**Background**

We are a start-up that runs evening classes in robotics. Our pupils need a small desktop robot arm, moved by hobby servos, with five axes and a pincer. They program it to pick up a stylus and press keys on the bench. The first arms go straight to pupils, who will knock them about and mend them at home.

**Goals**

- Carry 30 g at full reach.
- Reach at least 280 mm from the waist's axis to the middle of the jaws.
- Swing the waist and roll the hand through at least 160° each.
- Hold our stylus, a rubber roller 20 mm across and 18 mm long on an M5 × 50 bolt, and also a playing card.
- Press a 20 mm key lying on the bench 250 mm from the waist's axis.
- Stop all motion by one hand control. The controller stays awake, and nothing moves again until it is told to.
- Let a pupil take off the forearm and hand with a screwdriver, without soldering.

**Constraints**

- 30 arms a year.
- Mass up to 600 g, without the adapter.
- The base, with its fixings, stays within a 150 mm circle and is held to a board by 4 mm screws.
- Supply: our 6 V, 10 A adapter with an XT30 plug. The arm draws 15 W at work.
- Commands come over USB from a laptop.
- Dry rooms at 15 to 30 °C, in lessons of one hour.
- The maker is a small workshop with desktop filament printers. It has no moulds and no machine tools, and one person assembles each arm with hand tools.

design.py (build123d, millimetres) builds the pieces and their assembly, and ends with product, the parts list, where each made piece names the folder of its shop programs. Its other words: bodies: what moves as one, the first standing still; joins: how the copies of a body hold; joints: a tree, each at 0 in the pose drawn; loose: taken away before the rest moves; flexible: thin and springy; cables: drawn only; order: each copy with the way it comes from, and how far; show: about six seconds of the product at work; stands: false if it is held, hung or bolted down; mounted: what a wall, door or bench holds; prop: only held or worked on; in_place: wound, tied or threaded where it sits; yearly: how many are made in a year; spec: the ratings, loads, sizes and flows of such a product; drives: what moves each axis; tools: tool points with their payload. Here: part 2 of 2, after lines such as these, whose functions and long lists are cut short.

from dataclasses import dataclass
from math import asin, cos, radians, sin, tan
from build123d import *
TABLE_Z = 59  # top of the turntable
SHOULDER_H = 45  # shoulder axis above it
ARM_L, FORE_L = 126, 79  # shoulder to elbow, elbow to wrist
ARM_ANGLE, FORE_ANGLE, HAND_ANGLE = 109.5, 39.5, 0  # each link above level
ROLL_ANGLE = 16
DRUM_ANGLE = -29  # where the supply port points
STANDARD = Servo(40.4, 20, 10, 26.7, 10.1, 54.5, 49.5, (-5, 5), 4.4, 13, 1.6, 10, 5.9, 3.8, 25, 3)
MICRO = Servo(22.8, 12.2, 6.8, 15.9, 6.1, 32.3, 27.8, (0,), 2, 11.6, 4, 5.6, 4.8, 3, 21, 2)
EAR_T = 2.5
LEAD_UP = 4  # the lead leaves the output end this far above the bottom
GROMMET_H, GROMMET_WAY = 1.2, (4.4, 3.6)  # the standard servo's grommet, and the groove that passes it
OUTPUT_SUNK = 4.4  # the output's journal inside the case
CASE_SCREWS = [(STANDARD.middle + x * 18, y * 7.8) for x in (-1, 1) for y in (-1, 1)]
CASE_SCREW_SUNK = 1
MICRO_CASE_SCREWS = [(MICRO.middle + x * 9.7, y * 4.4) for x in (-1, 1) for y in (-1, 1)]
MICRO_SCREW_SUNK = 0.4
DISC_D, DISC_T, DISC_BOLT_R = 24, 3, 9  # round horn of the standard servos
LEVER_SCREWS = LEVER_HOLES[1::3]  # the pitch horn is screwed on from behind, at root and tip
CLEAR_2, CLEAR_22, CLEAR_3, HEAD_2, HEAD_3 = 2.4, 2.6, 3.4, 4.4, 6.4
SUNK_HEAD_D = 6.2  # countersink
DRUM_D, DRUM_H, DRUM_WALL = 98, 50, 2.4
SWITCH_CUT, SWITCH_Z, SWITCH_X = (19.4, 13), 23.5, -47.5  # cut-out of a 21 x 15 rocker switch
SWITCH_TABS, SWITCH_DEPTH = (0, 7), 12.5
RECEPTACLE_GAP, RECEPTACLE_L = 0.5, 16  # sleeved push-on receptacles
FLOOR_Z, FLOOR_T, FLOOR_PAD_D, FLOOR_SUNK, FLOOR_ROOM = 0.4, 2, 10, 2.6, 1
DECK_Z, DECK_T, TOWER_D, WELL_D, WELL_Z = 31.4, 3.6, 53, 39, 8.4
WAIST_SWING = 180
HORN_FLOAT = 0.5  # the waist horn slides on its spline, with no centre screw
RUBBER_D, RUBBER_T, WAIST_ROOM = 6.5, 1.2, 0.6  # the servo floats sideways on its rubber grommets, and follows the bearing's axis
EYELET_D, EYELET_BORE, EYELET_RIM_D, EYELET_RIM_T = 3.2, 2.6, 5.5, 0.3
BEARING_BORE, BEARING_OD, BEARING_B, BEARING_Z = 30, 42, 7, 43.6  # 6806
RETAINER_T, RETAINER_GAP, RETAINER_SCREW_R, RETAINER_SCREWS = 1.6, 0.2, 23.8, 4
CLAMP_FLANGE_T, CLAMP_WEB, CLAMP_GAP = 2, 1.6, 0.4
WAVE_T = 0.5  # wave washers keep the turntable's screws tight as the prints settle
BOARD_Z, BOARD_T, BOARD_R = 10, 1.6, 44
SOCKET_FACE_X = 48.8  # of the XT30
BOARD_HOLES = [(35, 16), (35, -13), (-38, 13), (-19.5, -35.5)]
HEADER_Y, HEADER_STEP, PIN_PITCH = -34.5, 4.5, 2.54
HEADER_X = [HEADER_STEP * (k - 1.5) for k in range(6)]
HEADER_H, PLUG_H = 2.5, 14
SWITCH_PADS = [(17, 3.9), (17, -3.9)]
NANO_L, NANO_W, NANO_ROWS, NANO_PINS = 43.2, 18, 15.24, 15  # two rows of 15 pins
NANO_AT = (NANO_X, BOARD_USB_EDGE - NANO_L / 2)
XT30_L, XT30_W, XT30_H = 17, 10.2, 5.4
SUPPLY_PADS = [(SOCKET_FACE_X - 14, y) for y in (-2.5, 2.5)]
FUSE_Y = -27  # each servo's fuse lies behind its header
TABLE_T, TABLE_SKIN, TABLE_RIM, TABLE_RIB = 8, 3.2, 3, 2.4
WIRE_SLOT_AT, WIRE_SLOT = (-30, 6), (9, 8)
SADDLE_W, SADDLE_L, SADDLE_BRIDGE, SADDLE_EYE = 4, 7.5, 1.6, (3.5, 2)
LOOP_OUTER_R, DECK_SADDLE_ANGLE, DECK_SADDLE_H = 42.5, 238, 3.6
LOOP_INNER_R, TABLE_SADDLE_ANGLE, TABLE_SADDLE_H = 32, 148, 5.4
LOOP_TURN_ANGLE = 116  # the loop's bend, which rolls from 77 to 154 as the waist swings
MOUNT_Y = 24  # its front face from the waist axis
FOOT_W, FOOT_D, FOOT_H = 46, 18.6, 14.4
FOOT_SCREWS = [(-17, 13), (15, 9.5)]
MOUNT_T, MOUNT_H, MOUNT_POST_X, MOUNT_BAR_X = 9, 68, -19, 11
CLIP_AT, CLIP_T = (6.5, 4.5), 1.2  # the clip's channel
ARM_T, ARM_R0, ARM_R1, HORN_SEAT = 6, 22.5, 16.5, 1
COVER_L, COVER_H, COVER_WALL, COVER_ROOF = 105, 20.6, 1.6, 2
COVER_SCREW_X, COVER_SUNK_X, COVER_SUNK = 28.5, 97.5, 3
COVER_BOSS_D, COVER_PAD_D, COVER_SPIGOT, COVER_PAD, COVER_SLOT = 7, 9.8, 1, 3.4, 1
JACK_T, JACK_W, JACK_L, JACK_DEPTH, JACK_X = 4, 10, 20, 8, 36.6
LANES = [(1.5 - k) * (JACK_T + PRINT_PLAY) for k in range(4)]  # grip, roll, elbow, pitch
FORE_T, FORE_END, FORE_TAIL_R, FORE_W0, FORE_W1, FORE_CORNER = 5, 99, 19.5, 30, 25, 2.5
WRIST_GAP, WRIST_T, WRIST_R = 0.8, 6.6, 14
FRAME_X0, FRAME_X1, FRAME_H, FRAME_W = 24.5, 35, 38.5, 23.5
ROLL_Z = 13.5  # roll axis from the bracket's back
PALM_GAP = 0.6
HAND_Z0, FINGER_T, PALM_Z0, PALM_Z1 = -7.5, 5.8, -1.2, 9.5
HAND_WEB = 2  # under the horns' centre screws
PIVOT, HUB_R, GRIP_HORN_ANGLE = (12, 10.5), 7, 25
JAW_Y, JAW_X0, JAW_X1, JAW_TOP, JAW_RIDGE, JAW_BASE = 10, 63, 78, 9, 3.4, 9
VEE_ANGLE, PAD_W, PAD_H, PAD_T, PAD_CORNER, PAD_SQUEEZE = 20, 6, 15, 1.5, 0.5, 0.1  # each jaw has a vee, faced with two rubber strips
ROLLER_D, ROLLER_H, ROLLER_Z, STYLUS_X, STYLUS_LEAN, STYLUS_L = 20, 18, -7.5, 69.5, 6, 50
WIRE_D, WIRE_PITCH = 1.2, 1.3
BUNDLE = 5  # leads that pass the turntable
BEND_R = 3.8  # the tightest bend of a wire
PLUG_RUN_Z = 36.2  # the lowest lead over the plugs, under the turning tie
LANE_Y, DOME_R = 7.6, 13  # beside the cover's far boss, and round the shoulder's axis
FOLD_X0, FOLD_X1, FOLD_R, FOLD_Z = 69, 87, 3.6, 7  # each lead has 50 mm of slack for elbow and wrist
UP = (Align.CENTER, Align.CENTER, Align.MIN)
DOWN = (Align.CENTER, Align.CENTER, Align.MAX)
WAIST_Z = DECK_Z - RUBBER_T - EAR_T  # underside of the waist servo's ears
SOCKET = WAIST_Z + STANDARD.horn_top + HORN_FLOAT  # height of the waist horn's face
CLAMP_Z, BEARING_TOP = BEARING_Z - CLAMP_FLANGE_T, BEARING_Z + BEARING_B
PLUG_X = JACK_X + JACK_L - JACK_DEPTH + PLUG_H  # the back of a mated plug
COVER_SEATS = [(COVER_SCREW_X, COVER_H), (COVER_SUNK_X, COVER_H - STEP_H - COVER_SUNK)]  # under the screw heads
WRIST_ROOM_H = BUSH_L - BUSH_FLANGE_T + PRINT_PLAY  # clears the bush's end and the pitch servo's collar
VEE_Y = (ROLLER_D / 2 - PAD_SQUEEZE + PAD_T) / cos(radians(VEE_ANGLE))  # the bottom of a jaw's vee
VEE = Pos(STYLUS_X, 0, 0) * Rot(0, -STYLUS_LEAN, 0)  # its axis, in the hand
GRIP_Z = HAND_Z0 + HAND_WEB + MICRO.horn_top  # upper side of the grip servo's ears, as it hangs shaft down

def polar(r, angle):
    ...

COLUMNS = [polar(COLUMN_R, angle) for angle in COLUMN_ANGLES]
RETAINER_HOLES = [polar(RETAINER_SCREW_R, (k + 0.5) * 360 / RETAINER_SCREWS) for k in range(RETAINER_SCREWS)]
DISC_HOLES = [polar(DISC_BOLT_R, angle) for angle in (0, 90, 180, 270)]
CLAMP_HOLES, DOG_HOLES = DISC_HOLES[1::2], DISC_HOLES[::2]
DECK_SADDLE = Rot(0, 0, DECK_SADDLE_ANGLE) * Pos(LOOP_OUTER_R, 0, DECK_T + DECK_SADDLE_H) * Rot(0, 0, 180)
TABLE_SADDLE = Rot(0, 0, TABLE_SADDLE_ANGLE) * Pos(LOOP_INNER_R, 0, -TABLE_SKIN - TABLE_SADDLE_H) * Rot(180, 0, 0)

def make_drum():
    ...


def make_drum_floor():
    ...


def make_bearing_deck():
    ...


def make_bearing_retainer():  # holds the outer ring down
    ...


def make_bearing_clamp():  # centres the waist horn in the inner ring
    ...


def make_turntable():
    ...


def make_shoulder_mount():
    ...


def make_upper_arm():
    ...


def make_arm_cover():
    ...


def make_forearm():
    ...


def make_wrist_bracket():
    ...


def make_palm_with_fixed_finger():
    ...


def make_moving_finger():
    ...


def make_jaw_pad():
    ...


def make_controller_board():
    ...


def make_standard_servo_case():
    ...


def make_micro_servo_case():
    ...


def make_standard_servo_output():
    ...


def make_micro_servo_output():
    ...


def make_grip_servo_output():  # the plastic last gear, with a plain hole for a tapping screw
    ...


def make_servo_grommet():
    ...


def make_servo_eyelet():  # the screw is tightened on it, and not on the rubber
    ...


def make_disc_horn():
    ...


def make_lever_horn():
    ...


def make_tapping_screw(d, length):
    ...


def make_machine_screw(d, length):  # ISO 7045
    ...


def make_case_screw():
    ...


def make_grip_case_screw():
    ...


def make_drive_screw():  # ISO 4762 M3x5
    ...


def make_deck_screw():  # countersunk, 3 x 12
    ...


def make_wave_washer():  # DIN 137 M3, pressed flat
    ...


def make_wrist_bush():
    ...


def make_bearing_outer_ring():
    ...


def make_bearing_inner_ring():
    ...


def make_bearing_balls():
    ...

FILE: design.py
def make_stop_switch():  # rocker switch 21 x 15, in its on position
    with BuildPart() as switch:
        Box(21, 15, 2, align=UP)
        fillet(switch.edges().filter_by(Axis.Z), 1)
        Box(SWITCH_CUT[0] - 0.2, SWITCH_CUT[1] - 0.2, SWITCH_DEPTH, align=DOWN)
        with BuildSketch(Plane.XZ):
            Polygon((-8.3, 2), (8.3, 2), (8.3, 2.2), (0, 2.3), (-7.5, 5), align=None)
        extrude(amount=5.5, both=True)
        with BuildSketch(Plane.XZ):  # snap wedges
            end = SWITCH_CUT[0] / 2 - 0.1
            Polygon((end, -DRUM_WALL), (end, -8), (end + 0.6, -DRUM_WALL), align=None)
            mirror(about=Plane.YZ)
        extrude(amount=2.8, both=True)
        with Locations(*[(x, 0, -SWITCH_DEPTH) for x in SWITCH_TABS]):
            Box(0.8, 4.8, 7.5, align=DOWN)
    return switch.part


def make_switch_receptacle():  # for a tab of 4.8 x 0.8, in its sleeve
    with BuildPart() as receptacle:
        Box(3.6, 7, RECEPTACLE_L, align=DOWN)
        fillet(receptacle.edges().filter_by(Axis.Z), 1)
        Box(0.78, 4.9, 7.5, align=DOWN, mode=Mode.SUBTRACT)  # its rolled edges grip the tab
    return receptacle.part


def make_nano():  # stands on its pin rows, without the programming header
    with BuildPart() as nano:
        with Locations((0, 0, HEADER_H)):
            Box(NANO_W, NANO_L, BOARD_T, align=UP)
        with Locations((0, NANO_L / 2 + 1.5, HEADER_H + BOARD_T)):  # mini-USB socket
            Box(7.7, 9.2, 3.9, align=(Align.CENTER, Align.MAX, Align.MIN))
        with Locations((0, -3, HEADER_H + BOARD_T)):
            Box(7, 7, 1, align=UP)
        with Locations((-NANO_ROWS / 2, 0, 0), (NANO_ROWS / 2, 0, 0)):
            Box(PIN_PITCH, NANO_PINS * PIN_PITCH, HEADER_H, align=UP)
        with Locations((0, 0, -3)), GridLocations(NANO_ROWS, PIN_PITCH, 2, NANO_PINS):
            Box(0.64, 0.64, 8, align=UP)
    return nano.part


def make_supply_socket():  # XT30, lying on the board, its face at x = 0
    with BuildPart() as supply:
        Box(XT30_L, XT30_W, XT30_H, align=(Align.MAX, Align.CENTER, Align.MIN))
        with Locations((0, 0, XT30_H / 2)):
            Box(10, XT30_W - 2, XT30_H - 2, align=(Align.MAX, Align.CENTER, Align.CENTER), mode=Mode.SUBTRACT)
        with Locations(*[Location((-11, y, XT30_H / 2), (0, 90, 0)) for _, y in SUPPLY_PADS]):
            Cylinder(1, 10, align=UP)
        with Locations(*[(x - SOCKET_FACE_X, y, 0) for x, y in SUPPLY_PADS]):
            Cylinder(0.7, 3, align=DOWN)
    return supply.part


def make_servo_fuse():  # size 1812
    with BuildPart() as fuse:
        Box(3.2, 4.6, 1, align=UP)
    return fuse.part


def make_servo_header():  # 1 x 3 at 2.54
    with BuildPart() as header:
        Box(PIN_PITCH, 3 * PIN_PITCH, HEADER_H, align=UP)
        with Locations((0, 0, -3)), GridLocations(0, PIN_PITCH, 1, 3):
            Box(0.64, 0.64, 11.5, align=UP)
    return header.part


def make_servo_plug():  # two bevels mark its side; supply is the middle pin, so turned round it does no harm
    with BuildPart() as plug:
        Box(2.7, 7.9, PLUG_H, align=UP)
        chamfer(plug.edges().filter_by(Axis.Z).group_by(Axis.X)[-1], 0.6)
        with GridLocations(0, PIN_PITCH, 1, 3):
            Box(0.62, 0.62, 7, align=UP, mode=Mode.SUBTRACT)  # the contacts grip the 0.64 pins
    return plug.part


def make_extension_socket():  # its shroud takes a servo plug one way round
    with BuildPart() as socket:
        Box(JACK_T, JACK_W, JACK_L - JACK_DEPTH, align=DOWN)
        Box(JACK_T, JACK_W, JACK_DEPTH, align=UP)
        with BuildSketch() as mouth:
            Rectangle(2.9, 8.1)
            chamfer(mouth.vertices().group_by(Axis.X)[-1], 0.6)
        extrude(amount=JACK_DEPTH, mode=Mode.SUBTRACT)
        with GridLocations(0, PIN_PITCH, 1, 3):
            Box(0.64, 0.64, 6, align=UP)
    return socket.part


def make_lead_clip():
    with BuildPart() as clip:
        with BuildSketch(Plane.XZ):
            Polygon((3.5, 0), (3.5, CLIP_T), (-3.2, CLIP_T), (-3.2, 2.4), (-9.8, 2.4), (-9.8, 0), align=None)
            with Locations((-CLIP_AT[0], 0)):
                Rectangle(4.2, 2.8, mode=Mode.SUBTRACT)
        extrude(amount=3.5, both=True)
        Hole(CLEAR_22 / 2)
    return clip.part


def make_cable_tie():  # 2.5 x 100, closed round a saddle's bridge and the leads
    height = SADDLE_BRIDGE + BUNDLE * WIRE_PITCH
    with BuildPart() as tie:
        with BuildSketch(Plane.XZ):
            with Locations((0, height / 2 - SADDLE_BRIDGE)):
                RectangleRounded(SADDLE_W + 2, height + 2, 1)
                Rectangle(SADDLE_W, height, mode=Mode.SUBTRACT)
        extrude(amount=1.25, both=True)
        with Locations((SADDLE_W / 2 + 0.5, 0, 0)):
            Box(3.6, 4.7, 5, align=(Align.MIN, Align.CENTER, Align.CENTER))
    return tie.part


def make_stylus_roller():
    with BuildPart() as roller:
        Cylinder(ROLLER_D / 2, ROLLER_H, align=UP)
        fillet(roller.edges().filter_by(GeomType.CIRCLE), 1)
        Hole(2.6)
    return roller.part


def make_stylus_bolt():  # ISO 7380 M5
    with BuildPart() as bolt:
        with BuildSketch(Plane.XZ):
            with BuildLine():
                Polyline((1.9, 2.75), (0, 2.75), (0, -STYLUS_L), (1.9, -STYLUS_L), (2.5, 0.6 - STYLUS_L), (2.5, 0), (4.75, 0), (4.75, 0.4))
                RadiusArc((4.75, 0.4), (1.9, 2.75), -5)
            make_face()
        revolve(axis=Axis.Z)
        with BuildSketch(Plane.XY.offset(2.75)):
            RegularPolygon(1.5, 6, major_radius=False)
        extrude(amount=-2, mode=Mode.SUBTRACT)
    return bolt.part


def make_stylus_nut():  # ISO 4035 M5
    with BuildPart() as nut:
        with BuildSketch():
            RegularPolygon(4, 6, major_radius=False)
            Circle(2.5, mode=Mode.SUBTRACT)
        extrude(amount=2.5)
    return nut.part


# ======== Where the links and the servos stand
FLIP = Rot(0, 180, 0)
DRUM = Rot(0, 0, DRUM_ANGLE)
TABLE = Pos(0, 0, TABLE_Z)
MOUNT = TABLE * Pos(0, MOUNT_Y, 0)
WAIST_SERVO = DRUM * Pos(0, 0, WAIST_Z) * Rot(0, 0, -90)
WAIST_OUT = Pos(0, 0, WAIST_Z)
WAIST_HORN = WAIST_OUT * Pos(0, 0, HORN_FLOAT)
SHOULDER_SERVO = MOUNT * Pos(0, 0, SHOULDER_H) * Rot(90, 0, 0) * Rot(0, 0, 90)
SHOULDER_OUT = SHOULDER_SERVO * Rot(0, 0, ARM_ANGLE - 90)
ARM = SHOULDER_OUT * Pos(0, 0, STANDARD.horn_top - HORN_SEAT)
COVER = ARM * Pos(0, 0, ARM_T)
ELBOW_OUT = ARM * Pos(ARM_L, 0, ARM_T - HORN_SEAT + STANDARD.horn_top) * FLIP
ELBOW_SERVO = ELBOW_OUT * Rot(0, 0, ARM_ANGLE - FORE_ANGLE)
FORE = ELBOW_SERVO * FLIP * Pos(0, 0, -EAR_T - FORE_T)
PITCH_SERVO = FORE * Pos(FORE_L, 0, -EAR_T)
PITCH_OUT = PITCH_SERVO * Rot(0, 0, HAND_ANGLE - FORE_ANGLE)
WRIST = PITCH_OUT * Pos(0, 0, EAR_T + FORE_T + WRIST_GAP)
ROLL_SERVO = WRIST * Pos(FRAME_X1, 0, ROLL_Z) * Plane.YZ.location
HAND = WRIST * Pos(FRAME_X1 + MICRO.collar_top + PALM_GAP, 0, ROLL_Z) * Rot(-90 - ROLL_ANGLE, 0, 0)
ROLL_OUT = HAND * Pos(-MICRO.collar_top - PALM_GAP, 0, 0) * Plane.YZ.location
GRIP_SERVO = HAND * Pos(*PIVOT, GRIP_Z) * Rot(0, 0, -90) * Rot(180, 0, 0)
GRIP_OUT = HAND * Pos(*PIVOT, GRIP_Z) * Rot(0, 0, GRIP_HORN_ANGLE) * Rot(180, 0, 0)
STYLUS = HAND * VEE * Pos(0, 0, ROLLER_Z)
SWITCH = DRUM * Pos(SWITCH_X, 0, SWITCH_Z) * Rot(0, -90, 0) * Rot(0, 0, 90)
BOARD = DRUM * Pos(0, 0, BOARD_Z)
CLIP = MOUNT * Pos(*CLIP_AT, MOUNT_H)
DECK = DRUM * Pos(0, 0, DECK_Z)
WAIST_EARS = [WAIST_SERVO * Pos(x, y, 0) for x, y in STANDARD.holes]
JACKS = [COVER * Pos(PLUG_X - PLUG_H, y, JACK_W / 2) * Plane.YZ.location for y in LANES]
PAD_OFFSET = PAD_T * tan(radians(VEE_ANGLE)) + PAD_W / 2  # along a flank, from the bottom of the vee
PADS = [HAND * VEE * Pos(0, 0, (HAND_Z0 + JAW_TOP) / 2) * Rot(0, 0, jaw) * Pos(0, VEE_Y, 0) * Rot(0, 0, -flank * VEE_ANGLE) * Pos(flank * PAD_OFFSET, 0, 0) * Rot(90, 0, 0)
        for jaw in (180, 0) for flank in (-1, 1)]  # two on the fixed finger, two on the moving one


def on_ears(place, servo):
    """Screws that bear on the ears' top."""
    return [place * Pos(x, y, EAR_T) for x, y in servo.holes]


def under_ears(place, servo):
    return [place * Pos(x, y, 0) * FLIP for x, y in servo.holes]


if __name__ == "__main__":
    standard_case, standard_output, disc_horn = make_standard_servo_case(), make_standard_servo_output(), make_disc_horn()
    micro_case, micro_output, lever_horn = make_micro_servo_case(), make_micro_servo_output(), make_lever_horn()
    ear_screw, small_screw = make_tapping_screw(3.5, 9.5), make_tapping_screw(2, 7)
    short_screw, cover_screw, foot_screw = make_tapping_screw(2.2, 6.5), make_tapping_screw(2.9, 9.5), make_tapping_screw(2.9, 22)
    spline_screw, horn_screw, table_screw = (make_machine_screw(3, length) for length in (6, 8, 18))
    micro_screw = make_machine_screw(2, 6)
    case_screw, header, plug = make_case_screw(), make_servo_header(), make_servo_plug()
    waist_screw, lever_screw, grip_case_screw = make_tapping_screw(2.2, 13), make_tapping_screw(2, 5), make_grip_case_screw()
    drive_screw, deck_screw, wave_washer = make_drive_screw(), make_deck_screw(), make_wave_washer()
    grommet, eyelet, tie, pad = make_servo_grommet(), make_servo_eyelet(), make_cable_tie(), make_jaw_pad()
    socket, receptacle, fuse = make_extension_socket(), make_switch_receptacle(), make_servo_fuse()
    standard_servos, standard_outputs = (WAIST_SERVO, SHOULDER_SERVO, ELBOW_SERVO), (WAIST_OUT, SHOULDER_OUT, ELBOW_OUT)

    assembly = Compound(children=[
        DRUM * make_drum(),  # Drum-1
        DECK * make_bearing_deck(),  # Bearing deck-1
        DRUM * Pos(0, 0, FLOOR_Z) * make_drum_floor(),  # Drum floor-1
        DRUM * Pos(0, 0, BEARING_TOP) * make_bearing_retainer(),  # Bearing retainer-1
        Pos(0, 0, CLAMP_Z) * make_bearing_clamp(),  # Bearing clamp-1
        TABLE * make_turntable(),  # Turntable-1
        MOUNT * make_shoulder_mount(),  # Shoulder mount-1
        ARM * make_upper_arm(),  # Upper arm-1
        COVER * make_arm_cover(),  # Arm cover-1
        FORE * make_forearm(),  # Forearm-1
        WRIST * make_wrist_bracket(),  # Wrist bracket-1
        HAND * make_palm_with_fixed_finger(),  # Palm with fixed finger-1
        HAND * make_moving_finger(),  # Moving finger-1
        *[place * pad for place in PADS],  # Jaw pad
        BOARD * make_controller_board(),  # Controller board-1
        BOARD * Pos(*NANO_AT, BOARD_T) * make_nano(),  # Arduino Nano-1
        BOARD * Pos(SOCKET_FACE_X, 0, BOARD_T) * make_supply_socket(),  # Supply socket-1
        *[BOARD * Pos(HEADER_X[k], FUSE_Y, BOARD_T) * fuse for k in (0, 1, 3)],  # Micro servo fuse
        *[BOARD * Pos(HEADER_X[k], FUSE_Y, BOARD_T) * fuse for k in (2, 4, 5)],  # Standard servo fuse
        *[BOARD * Pos(x, HEADER_Y, BOARD_T) * header for x in HEADER_X],  # Servo header
        *[place * plug for place in [BOARD * Pos(x, HEADER_Y, BOARD_T + HEADER_H) for x in HEADER_X] + JACKS],  # Servo plug
        *[place * socket for place in JACKS],  # Extension socket
        SWITCH * make_stop_switch(),  # Stop switch-1
        *[SWITCH * Pos(x, 0, -SWITCH_DEPTH - RECEPTACLE_GAP) * receptacle for x in SWITCH_TABS],  # Switch receptacle
        Pos(0, 0, BEARING_Z) * make_bearing_outer_ring(),  # Waist bearing outer ring-1
        Pos(0, 0, BEARING_Z) * make_bearing_balls(),  # Waist bearing balls-1
        Pos(0, 0, BEARING_Z) * make_bearing_inner_ring(),  # Waist bearing inner ring-1
        *[place * standard_case for place in standard_servos],  # Standard servo case
        *[place * standard_output for place in standard_outputs],  # Standard servo output
        *[place * Pos(x, y, CASE_SCREW_SUNK - STANDARD.down) * FLIP * case_screw for place in standard_servos for x, y in CASE_SCREWS],  # Case screw
        *[place * disc_horn for place in (WAIST_HORN, SHOULDER_OUT, ELBOW_OUT)],  # Disc horn
        *[place * micro_case for place in (PITCH_SERVO, ROLL_SERVO)],  # Wrist servo case
        *[place * micro_output for place in (PITCH_OUT, ROLL_OUT)],  # Wrist servo output
        GRIP_SERVO * micro_case,  # Grip servo case-1
        GRIP_OUT * make_grip_servo_output(),  # Grip servo output-1
        *[GRIP_SERVO * Pos(x, y, MICRO_SCREW_SUNK - MICRO.down) * FLIP * grip_case_screw for x, y in MICRO_CASE_SCREWS],  # Grip case screw
        *[place * grommet for place in WAIST_EARS],  # Servo grommet
        *[place * eyelet for place in WAIST_EARS],  # Servo eyelet
        WRIST * make_wrist_bush(),  # Wrist bush-1
        *[place * lever_horn for place in (PITCH_OUT, ROLL_OUT, GRIP_OUT)],  # Lever horn
        CLIP * make_lead_clip(),  # Lead clip-1
        *[place * tie for place in (TABLE * TABLE_SADDLE, DECK * DECK_SADDLE)],  # Cable tie
        *[place * Pos(0, 0, -RUBBER_T - EYELET_RIM_T) * FLIP * waist_screw for place in WAIST_EARS],  # Waist servo screw
        *[place * ear_screw for place in on_ears(SHOULDER_SERVO, STANDARD) + under_ears(ELBOW_SERVO, STANDARD)],  # Ear screw
        *[place * small_screw for place in under_ears(PITCH_SERVO, MICRO) + on_ears(ROLL_SERVO, MICRO) + under_ears(GRIP_SERVO, MICRO)],  # Small screw
        *[WRIST * Pos(r, 0, WRIST_ROOM_H) * FLIP * lever_screw for r in LEVER_SCREWS],  # Lever screw
        *[BOARD * Pos(x, y, BOARD_T) * cover_screw for x, y in BOARD_HOLES],  # Board screw
        CLIP * Pos(0, 0, CLIP_T) * short_screw,  # Clip screw-1
        *[DECK * Pos(x, y, DECK_T - (SUNK_HEAD_D - 6) / 2) * deck_screw for x, y in COLUMNS],  # Deck screw
        *[DRUM * Pos(x, y, FLOOR_Z + FLOOR_SUNK) * FLIP * cover_screw for x, y in COLUMNS],  # Floor screw
        *[DRUM * Pos(x, y, BEARING_TOP + RETAINER_T) * short_screw for x, y in RETAINER_HOLES],  # Retainer screw
        *[COVER * Pos(x, 0, seat) * cover_screw for x, seat in COVER_SEATS],  # Cover screw
        *[MOUNT * Pos(x, y, FOOT_H) * foot_screw for x, y in FOOT_SCREWS],  # Foot screw
        *[TABLE * Pos(x, y, WAVE_T) * table_screw for x, y in CLAMP_HOLES],  # Turntable screw
        *[TABLE * Pos(x, y, 0) * wave_washer for x, y in CLAMP_HOLES],  # Wave washer
        *[Pos(x, y, SOCKET + CLAMP_WEB) * drive_screw for x, y in DOG_HOLES],  # Drive screw
        *[place * Pos(x, y, STANDARD.horn_top + ARM_T - HORN_SEAT) * horn_screw for place in standard_outputs[1:] for x, y in DISC_HOLES],  # Horn screw
        *[place * Pos(0, 0, STANDARD.horn_top) * spline_screw for place in standard_outputs[1:]],  # Spline screw
        *[place * Pos(0, 0, MICRO.horn_top + web) * micro_screw for place, web in ((PITCH_OUT, 0), (ROLL_OUT, HAND_WEB))],  # Micro spline screw
        GRIP_OUT * Pos(0, 0, MICRO.horn_top + HAND_WEB) * make_tapping_screw(2, 9),  # Grip spline screw-1
        STYLUS * make_stylus_roller(),  # Stylus roller-1
        STYLUS * Pos(0, 0, ROLLER_H) * make_stylus_bolt(),  # Tip bolt-1
        STYLUS * FLIP * make_stylus_nut(),  # Tip nut-1
    ])


def point(place, *at):
    return [round(v, 3) for v in (place * Pos(*at)).position]


def way(place, *along):
    return [round(v, 5) for v in (place * Pos(*along)).position - place.position]


def copies(name, *numbers):
    return [f"{name}-{n}" for n in numbers]


def printed(folder):
    return {"folder": folder, "material": "PLA", "finish": "white plastic"}


def black_screw(name):
    return {"bought": name, "finish": "blackened steel"}


def tapped(d, pitch, x, y, top, depth):
    return {"male": False, "d": d, "pitch": pitch, "from": [x, y, top], "to": [x, y, top - depth]}


def output_thread(servo, pitch):
    return [tapped(servo.screw, pitch, 0, 0, servo.spline_top, servo.spline_h + OUTPUT_SUNK - 0.5)]


def hinge(name, on, moves, place, sense, span):
    return {"name": name, "type": "hinge", "on": on, "moves": moves, "at": point(place, 0, 0, 0), "axis": way(place, 0, 0, sense), "range": span}


def put(names, place, along=(0, 0, 1), travel=40):
    return {"put": names, "from": way(place, *along), "travel": travel}


BACK = (0, 0, -1)
STANDARD_SERVO = "MG996R standard hobby servo with potentiometer, metal gears, 1 N m at 6 V"
WRIST_SERVO = "MG90S micro hobby servo with potentiometer, metal gears, 0.22 N m at 6 V"
BLUE_SERVO = "SG90 micro hobby servo with potentiometer, plastic gears, 0.15 N m at 4.8 V"
WAIST_BEARING = "thin section bearing 30 x 42 x 7, radial, 2.9 kN"


def standard_unit(n):
    return [f"Standard servo case-{n}", f"Standard servo output-{n}", *copies("Case screw", *range(4 * n - 3, 4 * n + 1))]


def stations(body, place, *spots):
    """Points on a lead's way: x, y, z on that link and, where it is set, the axis along which its three wires lie."""
    axes = {"x": (1, 0, 0), "y": (0, 1, 0), "z": (0, 0, 1)}
    return [(body, (place * Pos(*spot[:3])).position, Vector(way(place, *axes[spot[3]])) if spot[3:] else None) for spot in spots]


def wires(route, *colours, d=WIRE_D):
    """Wires side by side along a route, one for each colour."""
    chords = [(b[1] - a[1]).normalized() for a, b in zip(route, route[1:])]
    tangents = [(a + b).normalized() for a, b in zip(chords[:1] + chords, chords + chords[-1:])]
    across, laid = route[0][2] or Vector(0, 1, 0), []
    for (body, at, axis), tangent in zip(route, tangents):
        if axis is not None:
            across = axis if axis.dot(across) >= 0 else -axis
        across = (across - tangent * across.dot(tangent)).normalized()
        laid.append((body, at, across, tangent))
    shifts = [(k - (len(colours) - 1) / 2) * WIRE_PITCH for k in range(len(colours))]
    return [{"d": d, "finish": f"{colour} plastic", "through": [[body, [round(v, 2) for v in at + across * shift], [round(v, 3) for v in tangent]] for body, at, across, tangent in laid]}
            for colour, shift in zip(colours, shifts)]


def over_plug(k, z, sense):
    """Up from plug k, and over to the side at the height z."""
    top = BOARD_Z + BOARD_T + HEADER_H + PLUG_H
    bend = [(HEADER_X[k] + sense * BEND_R * (1 - cos(radians(a))), HEADER_Y, z - BEND_R * (1 - sin(radians(a))), "y") for a in (0, 45, 90)]
    return stations("base", DRUM, (HEADER_X[k], HEADER_Y, top, "y"), *bend)


def slot_place(k):
    return WIRE_SLOT_AT[1] + (k - (BUNDLE - 1) / 2) * WIRE_PITCH


def through_drum(k):
    """From plug k over the deck's saddle, round the waist's slack loop, under the turntable's saddle and up through the slot."""
    low, high = (k + 0.5) * WIRE_PITCH, (BUNDLE - k - 0.5) * WIRE_PITCH  # from each saddle
    start, end = DECK_Z + DECK_T + DECK_SADDLE_H + low, TABLE_Z - TABLE_SKIN - TABLE_SADDLE_H - high
    outer = [(*polar(LOOP_OUTER_R, DECK_SADDLE_ANGLE + (LOOP_TURN_ANGLE - DECK_SADDLE_ANGLE) * n / 6), start + (end - start) * (n - 1) / 5) for n in range(1, 6)]
    turn = [(*polar((LOOP_OUTER_R - LOOP_INNER_R) / 2, -a), end) for a in range(0, 181, 45)]
    radius = BEND_R + high - WIRE_PITCH / 2
    rise = [(WIRE_SLOT_AT[0], slot_place(k) + radius * (1 - sin(radians(a))), end - TABLE_Z + radius * (1 - cos(radians(a))), "x") for a in (20, 55, 90)]
    return (over_plug(k, PLUG_RUN_Z + k * WIRE_PITCH, -1) + stations("base", DRUM, (-14.8, -37.8, PLUG_RUN_Z + (k + 1.2) * WIRE_PITCH))
            + stations("base", DECK * DECK_SADDLE, (0, -3.5, low, "x"), (0, 0, low, "x"), (0, 3.5, low, "x")) + stations("base", DRUM, *outer)
            + stations("base", DRUM * Rot(0, 0, LOOP_TURN_ANGLE) * Pos((LOOP_OUTER_R + LOOP_INNER_R) / 2, 0), *turn)
            + stations("turntable", TABLE * TABLE_SADDLE, (0, 3.5, high, "x"), (0, 0, high, "x"), (0, -3, high, "x"))
            + stations("turntable", TABLE, *rise, (WIRE_SLOT_AT[0], slot_place(k), -1.5, "x")))


def extension(k):
    """From the board to socket k. It lies in a loose loop round the shoulder's axis, above the horn's screws."""
    y, z, edge, r = slot_place(k), ARM_T + 0.9 + (3 - k) * WIRE_PITCH, ARM_T + JACK_W / 2, DOME_R + k * WIRE_PITCH
    lane = LANES[k]
    beside = max(abs(lane), COVER_BOSS_D / 2 + 1) * (1 if lane > 0 else -1)
    dome = [(-27, 9, z), (-20, 0, z), (*polar(16, 220), z + 0.8), (*polar(r, 268), edge, "z"), (*polar(r, 308), edge, "z")]
    swing = (18 + k, 0.5 - k) if lane > 0 else (19, beside - 3)
    return (through_drum(k) + stations("turntable", TABLE, (-26, y - 0.5, 4.5), (-17, y - 2, 9.5))
            + stations("upper arm", ARM, *dome, *[(*spot, edge, "z") for spot in (swing, (COVER_SCREW_X - 3, beside), (COVER_SCREW_X + 0.5, beside), (JACK_X - 2.5, lane), (JACK_X - 1.2, lane), (JACK_X, lane))]))


def folded(k):
    """From plug k under the cover: forward, back and forward again, each run over the last, and out under the roof."""
    y, top = LANES[k], FOLD_Z + 4 * FOLD_R
    bends = [(x + sense * FOLD_R * sin(radians(a)), y, FOLD_Z + FOLD_R * (level - cos(radians(a))), "y") for x, sense, level in ((FOLD_X1, 1, 1), (FOLD_X0, -1, 3)) for a in range(0, 181, 45)]
    start = [(PLUG_X + run, y, ARM_T + JACK_W / 2, "z") for run in (0, 1.5, 3)]
    if k == 3:  # the pitch lead passes over its sill
        out = [(82, y, top, "y"), (92, -LANE_Y, top, "y"), (COVER_SUNK_X, -LANE_Y, top, "y"), (COVER_L - 2, -LANE_Y - 0.2, top, "y"), (COVER_L + 2, -9, top + 0.5)]
    else:  # the others leave behind the elbow, one over the other
        z, radius = top - k * WIRE_PITCH, BEND_R + k * WIRE_PITCH
        out = [(75, y, top - k / 2, "y"), (82, (y + LANE_Y) / 2, z, "y"), (91, LANE_Y, z, "y"), (COVER_SUNK_X, LANE_Y, z, "y"),
               *[(COVER_L - 2 + radius * sin(radians(a)), 9.8 + a / 30, z + radius * (1 - cos(radians(a))), "y") for a in (0, 45, 90)]]
    return stations("upper arm", ARM, *start, (75, y, FOLD_Z + 0.3, "y"), (FOLD_X1 - 4, y, FOLD_Z, "y"), *bends, *out)


def spliced(tail, lead):
    """A plugged tail, the sleeves over its joints, and the servo's own lead from there."""
    joint = len(tail)
    parts = ((EXTENSION, WIRE_D, slice(joint)), (SLEEVES, 1.6, slice(joint - 1, joint + 1)), (LEAD, WIRE_D, slice(joint, None)))
    return [wire | {"through": wire["through"][part]} for colours, d, part in parts for wire in wires(tail + lead, *colours, d=d)]


def into(body, place, servo, grommet=0):
    end = (servo.nose + grommet, 0, LEAD_UP - servo.down)
    return stations(body, place, (end[0] + 1.5, *end[1:], "y"), (*end, "y"))


LEAD = ("#4a2412", "#c8321e", "#f08a24")  # ground, supply, signal
EXTENSION = ("#101014", "#16224f", "#2440a0")
SLEEVES = ("#e8642a",) * 3
RECEPTACLE_X = SWITCH_X + SWITCH_DEPTH + RECEPTACLE_GAP + RECEPTACLE_L
CABLES = [
    *[wire for k, colours in enumerate((EXTENSION, EXTENSION, LEAD, LEAD)) for wire in wires(extension(k), *colours)],
    *spliced(folded(0) + stations("forearm", FORE, (-17, -12.5, 24, "x"), (-16, -10.5, 31, "x"), (-13.5, -5, 36.6, "x")),
             stations("forearm", FORE, (-10, 2, 38.6), (-6, 7, 39.2), (0, 13.5, 37.6), (8, 21, 35.5, "y"), (18, 24.3, 33.5), (30, 22.3, 31), (41, 19.5, 29), (54, 19.5, 25), (70, 17.5, 22))
             + stations("wrist", WRIST, (7, 15.6, 15, "y"), (22, 16.6, 14, "y"), (36, 16.8, 14, "y")) + stations("hand", HAND, (2, -4.5, 16), (9, -2.5, 20)) + into("hand", GRIP_SERVO, MICRO)),
    *spliced(folded(1) + stations("forearm", FORE, (-16.6, -11.2, 23.5, "x"), (-15.5, -9.6, 30, "x"), (-13, -4.5, 35.2, "x")),
             stations("forearm", FORE, (-9.7, 2, 37.2), (-6, 7, 37.6), (1, 12.5, 36), (10, 18.5, 34, "y"), (18, 20, 31), (27, 18.5, 28.5), (40, 17.5, 25), (54, 17, 21), (67, 15, 19))
             + stations("wrist", WRIST, (-4, 11.5, ROLL_Z, "z"), (7, 12.3, ROLL_Z, "z"), (17, 11.8, ROLL_Z, "z")) + into("wrist", ROLL_SERVO, MICRO)),
    *wires(folded(2) + stations("forearm", FORE, (-17.5, -9, 22), (-17.5, -3, 28.5)) + into("forearm", ELBOW_SERVO, STANDARD, GROMMET_H), *LEAD),
    *wires(folded(3) + stations("forearm", FORE, (17, -15.5, 9.8), (28, -13.3, 10, "y"), (39, -12, 8.5), (48, -11, 7, "y"), (56, -14.5, 7), (64, -17.5, 1), (76, -16.5, -9, "z"), (88, -13.5, -13), (94, -7.5, -14.4), (92, -1.8, -14.4))
           + into("forearm", PITCH_SERVO, MICRO), *LEAD),
    *wires(through_drum(4) + stations("turntable", MOUNT, (-28, -14, 7), (-22, -10, 18, "x"), (-17, -8, 42), (-12, -7.5, 60), (-4, -6.5, 68), (0, -1.5, MOUNT_H + 0.7, "x"), (0, 1, MOUNT_H + 0.7, "x"), (0, MOUNT_T, MOUNT_H + 0.7, "x"), (0, 14, MOUNT_H + 0.7), (0, 21, 65))
           + into("turntable", SHOULDER_SERVO, STANDARD, GROMMET_H), *LEAD),
    *wires(over_plug(5, PLUG_RUN_Z + 3, 1) + stations("base", DRUM, (29, -31.5, 38.5), (38, -20.5, 37.5), (41.5, -11, 37.5), (39.5, -5.5, 37.5), (34, -3.8, 37.5), (29.5, -8, 37.5), (26.5, -19, 37.5),
                                                      (24, -27, 37), (20, -30, 33), (15, -29, 29.6), (9, -25.5, 29), (3, -21.5, 27), (0, -18.6, 21, "x"), (0, -17.6, 12, "x"), (0, -16, 6.6, "x"))
           + into("base", WAIST_SERVO, STANDARD, GROMMET_H), *LEAD),
    *[wire for (x, y), tab, z in zip(SWITCH_PADS, SWITCH_TABS, (SWITCH_Z, SWITCH_Z - 3)) for wire in wires(stations(
        "base", DRUM, (x, y, BOARD_Z + BOARD_T), (x, y, z - 7), (x - 0.5, y - 2, z - 2.2), (x - 1.2, y - 7, z), (13, -17, z), (6, -22.5, z), (-5, -22.5, z), (-12, -16.5, z), (-12.2, -10, z),
        *[(RECEPTACLE_X + 6.4 * cos(radians(a)), tab - 6.4 * (1 - sin(radians(a))), SWITCH_Z) for a in (0, 30, 60, 80, 90)]), "#c8321e", d=2)],
]

OVER_BENCH = {"shoulder": -75, "elbow": -20, "wrist pitch": 89, "wrist roll": ROLL_ANGLE}
ON_BENCH = OVER_BENCH | {"shoulder": -97.5, "wrist pitch": 111.5}

product = {
    "name": "Printed servo robot arm with gripper",
    "yearly": 30,
    "pieces": {
        "Drum": printed("drum"),
        "Bearing deck": printed("bearing_deck"),
        "Drum floor": printed("drum_floor"),
        "Bearing retainer": printed("bearing_retainer"),
        "Bearing clamp": printed("bearing_clamp"),
        "Turntable": printed("turntable"),
        "Shoulder mount": printed("shoulder_mount"),
        "Upper arm": printed("upper_arm"),
        "Arm cover": printed("arm_cover"),
        "Forearm": printed("forearm"),
        "Wrist bracket": printed("wrist_bracket"),
        "Palm with fixed finger": printed("palm"),
        "Moving finger": printed("moving_finger"),
        "Jaw pad": {"folder": "jaw_pad", "material": "rubber NBR", "finish": "black rubber"},
        "Controller board": {"folder": "controller_board", "material": "FR4"},
        "Arduino Nano": {"bought": "Arduino Nano with mini-USB socket and two rows of 15 pins", "material": "FR4", "finish": "#1b5f78 plastic", "grams": 6},
        "Supply socket": {"bought": "XT30 socket for boards, lying, 2 poles, 15 A", "material": "pa66", "finish": "#e8b81e plastic", "grams": 1.5},
        "Micro servo fuse": {"bought": "resettable fuse 1812, holds 0.5 A, 15 V", "material": "FR4", "finish": "black plastic", "grams": 0.05},
        "Standard servo fuse": {"bought": "resettable fuse 1812, holds 1.1 A, 16 V", "material": "FR4", "finish": "black plastic", "grams": 0.05},
        "Servo header": {"bought": "pin header 1x3, 2.54 mm pitch, straight, 3 A", "material": "brass", "finish": "black plastic", "grams": 0.2},
        "Servo plug": {"bought": "servo plug, three poles at 2.54 mm, 3 A", "material": "pa66", "finish": "black plastic", "grams": 0.4},
        "Extension socket": {"bought": "shrouded servo socket, three pins at 2.54 mm, 3 A", "material": "pa66", "finish": "black plastic", "grams": 0.7},
        "Switch receptacle": {"bought": "push-on receptacle 4.8 x 0.8 with sleeve, for 1 mm2, 10 A", "material": "brass", "finish": "red plastic", "grams": 0.6},
        "Stop switch": {"bought": "rectangular rocker switch 21 x 15, cut-out 19.2 x 13, 1-pole, 10 A", "material": "pa66", "finish": "black plastic", "grams": 4},
        "Waist bearing outer ring": {"bought": WAIST_BEARING, "material": "bearing steel", "finish": "ground steel", "grams": 12},
        "Waist bearing balls": {"bought": WAIST_BEARING, "material": "steel balls in a brass cage", "finish": "brass", "grams": 2.8},
        "Waist bearing inner ring": {"bought": WAIST_BEARING, "material": "bearing steel", "finish": "ground steel", "grams": 10.2},
        "Standard servo case": {"bought": STANDARD_SERVO, "material": "pa6, glass-filled", "finish": "black plastic", "grams": 51.8},
        "Standard servo output": {"bought": STANDARD_SERVO, "material": "brass", "finish": "brass", "grams": 1.2, "threads": output_thread(STANDARD, 0.5)},
        "Case screw": {"bought": STANDARD_SERVO, "material": "steel", "finish": "zinc steel", "grams": 0.5},
        "Disc horn": {"bought": "disc horn 24 mm, 25-tooth spline, 4 x M3", "material": "aluminium", "finish": "black anodised aluminium", "grams": 3.5,
                      "threads": [tapped(3, 0.5, x, y, STANDARD.horn_top, DISC_T) for x, y in DISC_HOLES]},
        "Wrist servo case": {"bought": WRIST_SERVO, "material": "pa6, glass-filled", "finish": "#1c161e plastic", "grams": 12.7},
        "Wrist servo output": {"bought": WRIST_SERVO, "material": "brass", "finish": "brass", "grams": 0.7, "threads": output_thread(MICRO, 0.4)},
        "Grip servo case": {"bought": BLUE_SERVO, "material": "pa6, glass-filled", "finish": "#1f35a8 plastic", "grams": 8.3},
        "Grip servo output": {"bought": BLUE_SERVO, "material": "pom", "finish": "white plastic", "grams": 0.2},
        "Grip case screw": {"bought": BLUE_SERVO, "material": "steel", "finish": "zinc steel", "grams": 0.125},
        "Servo grommet": {"bought": "servo ear grommet 6.5 x 4.9, groove 4.4 x 2.5", "material": "rubber", "finish": "black rubber", "grams": 0.1},
        "Servo eyelet": {"bought": "servo ear eyelet 3.2 x 4.9, rim 5.5", "material": "brass", "finish": "brass", "grams": 0.15},
        "Wrist bush": {"bought": "flanged plain bush 20 x 21 x 3.5, flange 25, plastic", "material": "pom", "finish": "grey plastic", "grams": 0.3},
        "Lever horn": {"bought": "single-arm horn 18 mm, 21-tooth spline", "material": "pom", "finish": "black plastic", "grams": 0.3},
        "Lead clip": {"bought": "nylon clip for a flat 4 mm lead", "material": "pa66", "finish": "black plastic", "grams": 0.2},
        "Cable tie": {"bought": "cable tie 2.5 x 100, nylon, 80 N", "material": "pa66", "finish": "natural white nylon", "grams": 0.3, "flexible": True},
        "Ear screw": black_screw("TAPPING 3.5x9.5"),
        "Small screw": black_screw("TAPPING 2x7"),
        "Lever screw": black_screw("TAPPING 2x5"),
        "Grip spline screw": black_screw("TAPPING 2x9"),
        "Waist servo screw": black_screw("TAPPING 2.2x13"),
        "Clip screw": black_screw("TAPPING 2.2x6.5"),
        "Retainer screw": black_screw("TAPPING 2.2x6.5"),
        "Board screw": black_screw("TAPPING 2.9x9.5"),
        "Floor screw": black_screw("TAPPING 2.9x9.5"),
        "Deck screw": black_screw("WOOD 3x12"),
        "Cover screw": black_screw("TAPPING 2.9x9.5"),
        "Foot screw": black_screw("TAPPING 2.9x22"),
        "Wave washer": {"bought": "DIN137 M3", "finish": "blackened steel"},
        # The five kinds of machine screw go into metal that reverses, and are set with thread lock.
        "Turntable screw": black_screw("ISO7045 M3x18"),
        "Drive screw": black_screw("ISO4762 M3x5"),
        "Horn screw": black_screw("ISO7045 M3x8"),
        "Spline screw": black_screw("ISO7045 M3x6"),
        "Micro spline screw": black_screw("ISO7045 M2x6"),
        "Stylus roller": {"bought": "rubber roller 20 x 18, bore 5.2", "material": "rubber", "finish": "black rubber", "grams": 6, "prop": True},
        "Tip bolt": {"bought": "ISO7380 M5x50", "finish": "zinc steel", "prop": True},
        "Tip nut": {"bought": "ISO4035 M5", "finish": "zinc steel", "prop": True},
    },
    "bodies": {
        "base": ["Drum-1"],
        "turntable": ["Turntable-1", "Shoulder mount-1", "Waist bearing inner ring-1", "Standard servo output-1", "Disc horn-1", "Bearing clamp-1", "Standard servo case-2", "Lead clip-1", "Clip screw-1", "Cable tie-1",
                      *copies("Case screw", 5, 6, 7, 8), *copies("Ear screw", 1, 2, 3, 4), *copies("Foot screw", 1, 2), *copies("Turntable screw", 1, 2), *copies("Wave washer", 1, 2), *copies("Drive screw", 1, 2)],
        "upper arm": ["Upper arm-1", "Arm cover-1", *copies("Standard servo output", 2, 3), *copies("Disc horn", 2, 3), *copies("Spline screw", 1, 2), *copies("Horn screw", *range(1, 9)), *copies("Cover screw", 1, 2),
                      *copies("Extension socket", 1, 2, 3, 4), *copies("Servo plug", 7, 8, 9, 10)],
        "forearm": ["Forearm-1", "Standard servo case-3", "Wrist servo case-1", *copies("Case screw", 9, 10, 11, 12), *copies("Ear screw", 5, 6, 7, 8), *copies("Small screw", 1, 2)],
        "wrist": ["Wrist bracket-1", "Wrist servo output-1", "Lever horn-1", "Micro spline screw-1", "Wrist servo case-2", "Wrist bush-1", *copies("Lever screw", 1, 2), *copies("Small screw", 3, 4)],
        "hand": ["Palm with fixed finger-1", "Wrist servo output-2", "Lever horn-2", "Micro spline screw-2", "Grip servo case-1", *copies("Grip case screw", 1, 2, 3, 4), *copies("Small screw", 5, 6), *copies("Jaw pad", 1, 2)],
        "finger": ["Moving finger-1", "Grip servo output-1", "Lever horn-3", "Grip spline screw-1", *copies("Jaw pad", 3, 4)],
        "stylus": ["Stylus roller-1", "Tip bolt-1", "Tip nut-1"],
    },

    "joins": [
        ["Cable tie-1", "Turntable-1", "tie"],
        ["Cable tie-2", "Bearing deck-1", "tie"],
        ["Stop switch-1", "Drum-1", "snap"],
        *[[f"Jaw pad-{n}", finger, "glue"] for n, finger in enumerate(["Palm with fixed finger-1"] * 2 + ["Moving finger-1"] * 2, 1)],  # cyanoacrylate
        *[[f"Servo header-{n}", "Controller board-1", "solder"] for n in range(1, 7)],
        *[[name, "Controller board-1", "solder"] for name in ["Arduino Nano-1", "Supply socket-1"] + copies("Micro servo fuse", 1, 2, 3) + copies("Standard servo fuse", 1, 2, 3)],
        # Sprung contacts hold plugs and receptacles, and they pull off by hand
        *[[f"Servo plug-{n}", f"Servo header-{n}", "press"] for n in range(1, 7)],
        *[[f"Servo plug-{n + 6}", f"Extension socket-{n}", "press"] for n in range(1, 5)],
        *[[f"Switch receptacle-{n}", "Stop switch-1", "press"] for n in (1, 2)],
    ],
    # The ranges are the controller's limits, inside each servo's 180 degrees
    "joints": [
        hinge("waist", "base", "turntable", WAIST_OUT, 1, [-WAIST_SWING / 2, WAIST_SWING / 2]),
        hinge("shoulder", "turntable", "upper arm", SHOULDER_OUT, 1, [-100, 50]),
        hinge("elbow", "upper arm", "forearm", ELBOW_OUT, -1, [-35, 115]),
        hinge("wrist pitch", "forearm", "wrist", PITCH_OUT, 1, [-40, 120]),
        hinge("wrist roll", "wrist", "hand", ROLL_OUT, 1, [ROLL_ANGLE - 90, ROLL_ANGLE + 90]),
        hinge("grip", "hand", "finger", GRIP_OUT, -1, [-20, 45]),  # the pads meet at -17 and stop the finger, so the servo can press on a card
        # The stylus is no axis: the pads hold it by friction, and it is taken out when the pincer opens
        {"name": "stylus", "type": "slide", "on": "hand", "moves": "stylus", "at": point(STYLUS, 0, 0, 0), "axis": way(STYLUS, *BACK), "range": [0, 30], "loose": True},
    ],
    # Each servo drives its link directly. Peak is its stall torque, rated half of that. None has a brake: switched off, the arm sinks.
    "drives": [
        *[{"joint": joint, "by": standard_unit(n)[:2], "rated": 0.5, "peak": 1.0, "speed": 350, "brake": False} for n, joint in enumerate(("waist", "shoulder", "elbow"), 1)],
        *[{"joint": joint, "by": [f"Wrist servo case-{n}", f"Wrist servo output-{n}"], "rated": 0.11, "peak": 0.22, "speed": 600, "brake": False} for n, joint in enumerate(("wrist pitch", "wrist roll"), 1)],
        {"joint": "grip", "by": ["Grip servo case-1", "Grip servo output-1"], "rated": 0.075, "peak": 0.15, "speed": 500, "brake": False},
    ],
    "tools": [{"on": "Palm with fixed finger-1", "at": point(HAND, STYLUS_X, -VEE_Y, 0), "payload_kg": 0.03}],
    # Supply: 6 V, 10 A from an outside adapter, by the XT30 plug J1 and the resettable fuse F1, which holds 5 A and trips at 8.5 A.
    #   Logic rail, 5 V, 50 mA: from the fuse through the regulator U1 to the Arduino Nano, which stays alive when the arm is stopped.
    #   Servo rail, 6 V, 2.5 A at work and 8.3 A for a moment with all six stalled: from the fuse through the stop switch to C1 and the branch fuses.
    #     Two wires of 1 mm2 run to the switch. The Nano reads the rail at A0, halved by two equal resistors, as its pins take 5 V: when that falls it ends all pulses, so the servos
    #     stay limp when the switch is closed again, until a start command wakes them one by one.
    #   Grip rail, 5 V, 0.7 A: from the servo rail through the regulator U2. The shunt R9 leaves the stalled servo 4.8 V,
    #     and the Nano reads it at A7: it closes the finger until 0.35 A flow, which is the rated torque, and no further.
    # Each servo holds its own driver and potentiometer, and has one three-wire lead and a resettable fuse of its own,
    # which passes a peak and trips at 1.5 to 2 times what it holds: below the 3 A of plugs and leads, but not surely on a lasting stall:
    #   header 1, pin D7: grip, 0.7 A; header 2, D6: wrist roll, 0.8 A; header 4, D4: wrist pitch, 0.8 A (fuses hold 0.5 A);
    #   header 3, D5: elbow, 2 A; header 5, D3: shoulder, 2 A; header 6, D2: waist, 2 A (fuses hold 1.1 A).
    # Headers 1 to 4 take extensions that end in the sockets under the arm's cover, so forearm and hand unplug there.
    # The grip and roll leads are lengthened behind the elbow, with sleeved joints.
    "cables": CABLES,
    "order": [
        {"put": ["Drum-1"]},
        put(["Stop switch-1"], SWITCH),
        {"group": "controller", "steps": [
            {"put": ["Controller board-1"]},
            put(copies("Micro servo fuse", 1, 2, 3) + copies("Standard servo fuse", 1, 2, 3), DRUM),
            put(copies("Servo header", *range(1, 7)), DRUM),
            put(["Arduino Nano-1"], DRUM),
            put(["Supply socket-1"], DRUM)]},
        {"group": "floor", "steps": [{"put": ["Drum floor-1"]}, put(["@controller"], DRUM), put(copies("Board screw", 1, 2, 3, 4), DRUM)]},
        put(["@floor"], DRUM, BACK),
        put(copies("Floor screw", 1, 2, 3), DRUM, BACK),
        put(copies("Switch receptacle", 1, 2), SWITCH, BACK, 20),  # from inside, while the drum is open and empty
        {"group": "hub", "steps": [
            {"put": ["Bearing clamp-1"]},
            put(["Disc horn-1"], DRUM, BACK),
            put(copies("Drive screw", 1, 2), DRUM),
            put(["Waist bearing outer ring-1", "Waist bearing balls-1", "Waist bearing inner ring-1"], DRUM)]},
        {"group": "waist servo", "steps": [
            {"put": standard_unit(1)},
            *[put([f"Servo grommet-{n}"], WAIST_SERVO, (1 if x > 0 else -1, 0, 0), 12) for n, (x, _) in enumerate(STANDARD.holes, 1)],
            put(copies("Servo eyelet", 1, 2, 3, 4), DRUM, BACK)]},
        {"group": "deck", "steps": [
            {"put": ["Bearing deck-1"]},
            put(["@hub"], DRUM),
            put(["Bearing retainer-1"], DRUM),
            put(copies("Retainer screw", 1, 2, 3, 4), DRUM),
            put(["@waist servo"], DRUM, BACK),  # the horn centres it before its screws go in
            put(copies("Waist servo screw", 1, 2, 3, 4), DRUM, BACK)]},
        put(["@deck"], DRUM, travel=60),
        put(copies("Deck screw", 1, 2, 3), DRUM),
        # Only their plugs pass the turntable's slot, so the five leads go down through it and are tied under it before they are plugged in.
        {"group": "table", "steps": [{"put": ["Turntable-1"]}, {"put": ["Cable tie-1"], "in_place": "tied"}]},
        put(copies("Servo plug", *range(1, 7)), DRUM),  # from above, through the deck's notch, while the turntable lies beside the drum
        {"put": ["Cable tie-2"], "in_place": "tied"},  # 140 mm from the turntable's tie
        put(["@table"], DRUM),
        put(copies("Wave washer", 1, 2), DRUM),
        put(copies("Turntable screw", 1, 2), DRUM),
        put(["Shoulder mount-1"], DRUM),
        put(copies("Foot screw", 1, 2), DRUM, travel=80),
        put(standard_unit(2), SHOULDER_SERVO),
        put(copies("Ear screw", 1, 2, 3, 4), SHOULDER_SERVO),
        put(["Lead clip-1"], DRUM),
        put(["Clip screw-1"], DRUM),
        put(["Disc horn-2"], ARM),
        put(["Spline screw-1"], ARM),
        put(["Upper arm-1"], ARM),
        put(copies("Horn screw", 1, 2, 3, 4), ARM),
        {"group": "forearm", "steps": [
            {"put": ["Forearm-1"]},
            put(standard_unit(3), FORE),
            put(copies("Ear screw", 5, 6, 7, 8), FORE),
            put(["Disc horn-3"], ELBOW_OUT),
            put(["Spline screw-2"], ELBOW_OUT),
            put(["Wrist servo case-1", "Wrist servo output-1"], FORE, BACK),
            put(copies("Small screw", 1, 2), FORE, BACK)]},
        put(["@forearm"], ARM),
        put(copies("Horn screw", 5, 6, 7, 8), ELBOW_OUT),
        {"group": "wrist", "steps": [
            {"put": ["Wrist bracket-1"]},
            put(["Lever horn-1"], WRIST),
            put(copies("Lever screw", 1, 2), WRIST, BACK),
            put(["Wrist bush-1"], WRIST, BACK)]},
        put(["@wrist"], WRIST),
        put(["Micro spline screw-1"], WRIST),
        put(["Wrist servo case-2", "Wrist servo output-2"], ROLL_SERVO),
        put(copies("Small screw", 3, 4), ROLL_SERVO),
        put(["Lever horn-2"], ROLL_OUT),
        {"group": "palm", "steps": [{"put": ["Palm with fixed finger-1"]}, *[put([f"Jaw pad-{n}"], PADS[n - 1], travel=10) for n in (1, 2)]]},
        put(["@palm"], ROLL_OUT),
        put(["Micro spline screw-2"], ROLL_OUT, travel=90),
        put(["Grip servo case-1", "Grip servo output-1", *copies("Grip case screw", 1, 2, 3, 4)], HAND),
        put(copies("Small screw", 5, 6), HAND),
        put(["Lever horn-3"], GRIP_OUT),
        {"group": "finger", "steps": [{"put": ["Moving finger-1"]}, *[put([f"Jaw pad-{n}"], PADS[n - 1], travel=10) for n in (3, 4)]]},
        put(["@finger"], GRIP_OUT),
        put(["Grip spline screw-1"], GRIP_OUT),
        *[{"group": f"lead {n}", "steps": [{"put": [f"Extension socket-{n}"]}, put([f"Servo plug-{n + 6}"], place, travel=20)]} for n, place in enumerate(JACKS, 1)],
        *[put([f"@lead {n}"], ARM) for n in range(1, 5)],
        put(["Arm cover-1"], ARM, travel=50),
        put(copies("Cover screw", 1, 2), ARM),
        {"group": "stylus", "steps": [{"put": ["Stylus roller-1"]}, put(["Tip bolt-1"], STYLUS, travel=60), put(["Tip nut-1"], STYLUS, BACK)]},
        put(["@stylus"], STYLUS, BACK),
    ],
    "show": [
        {"move": OVER_BENCH | {"waist": -45}, "seconds": 1.1},
        {"move": ON_BENCH, "seconds": 0.4},
        {"move": OVER_BENCH, "seconds": 0.4},
        {"move": {"waist": 50}, "seconds": 0.8},
        {"move": ON_BENCH, "seconds": 0.4},
        {"move": {"shoulder": -45, "elbow": 45, "wrist pitch": 0}, "seconds": 0.9},
        {"move": {"waist": 0, "wrist roll": ROLL_ANGLE + 90}, "seconds": 0.6},
        {"move": {"grip": 32}, "seconds": 0.4},
        {"move": {"grip": 0}, "seconds": 0.4},
        {"move": {"shoulder": 0, "elbow": 0, "wrist roll": 0}, "seconds": 0.9},
    ],
    "stands": False,
    "mounted": ["Drum-1"],
    "spec": {"grams": 520, "volts": 6, "watts": 15},
}
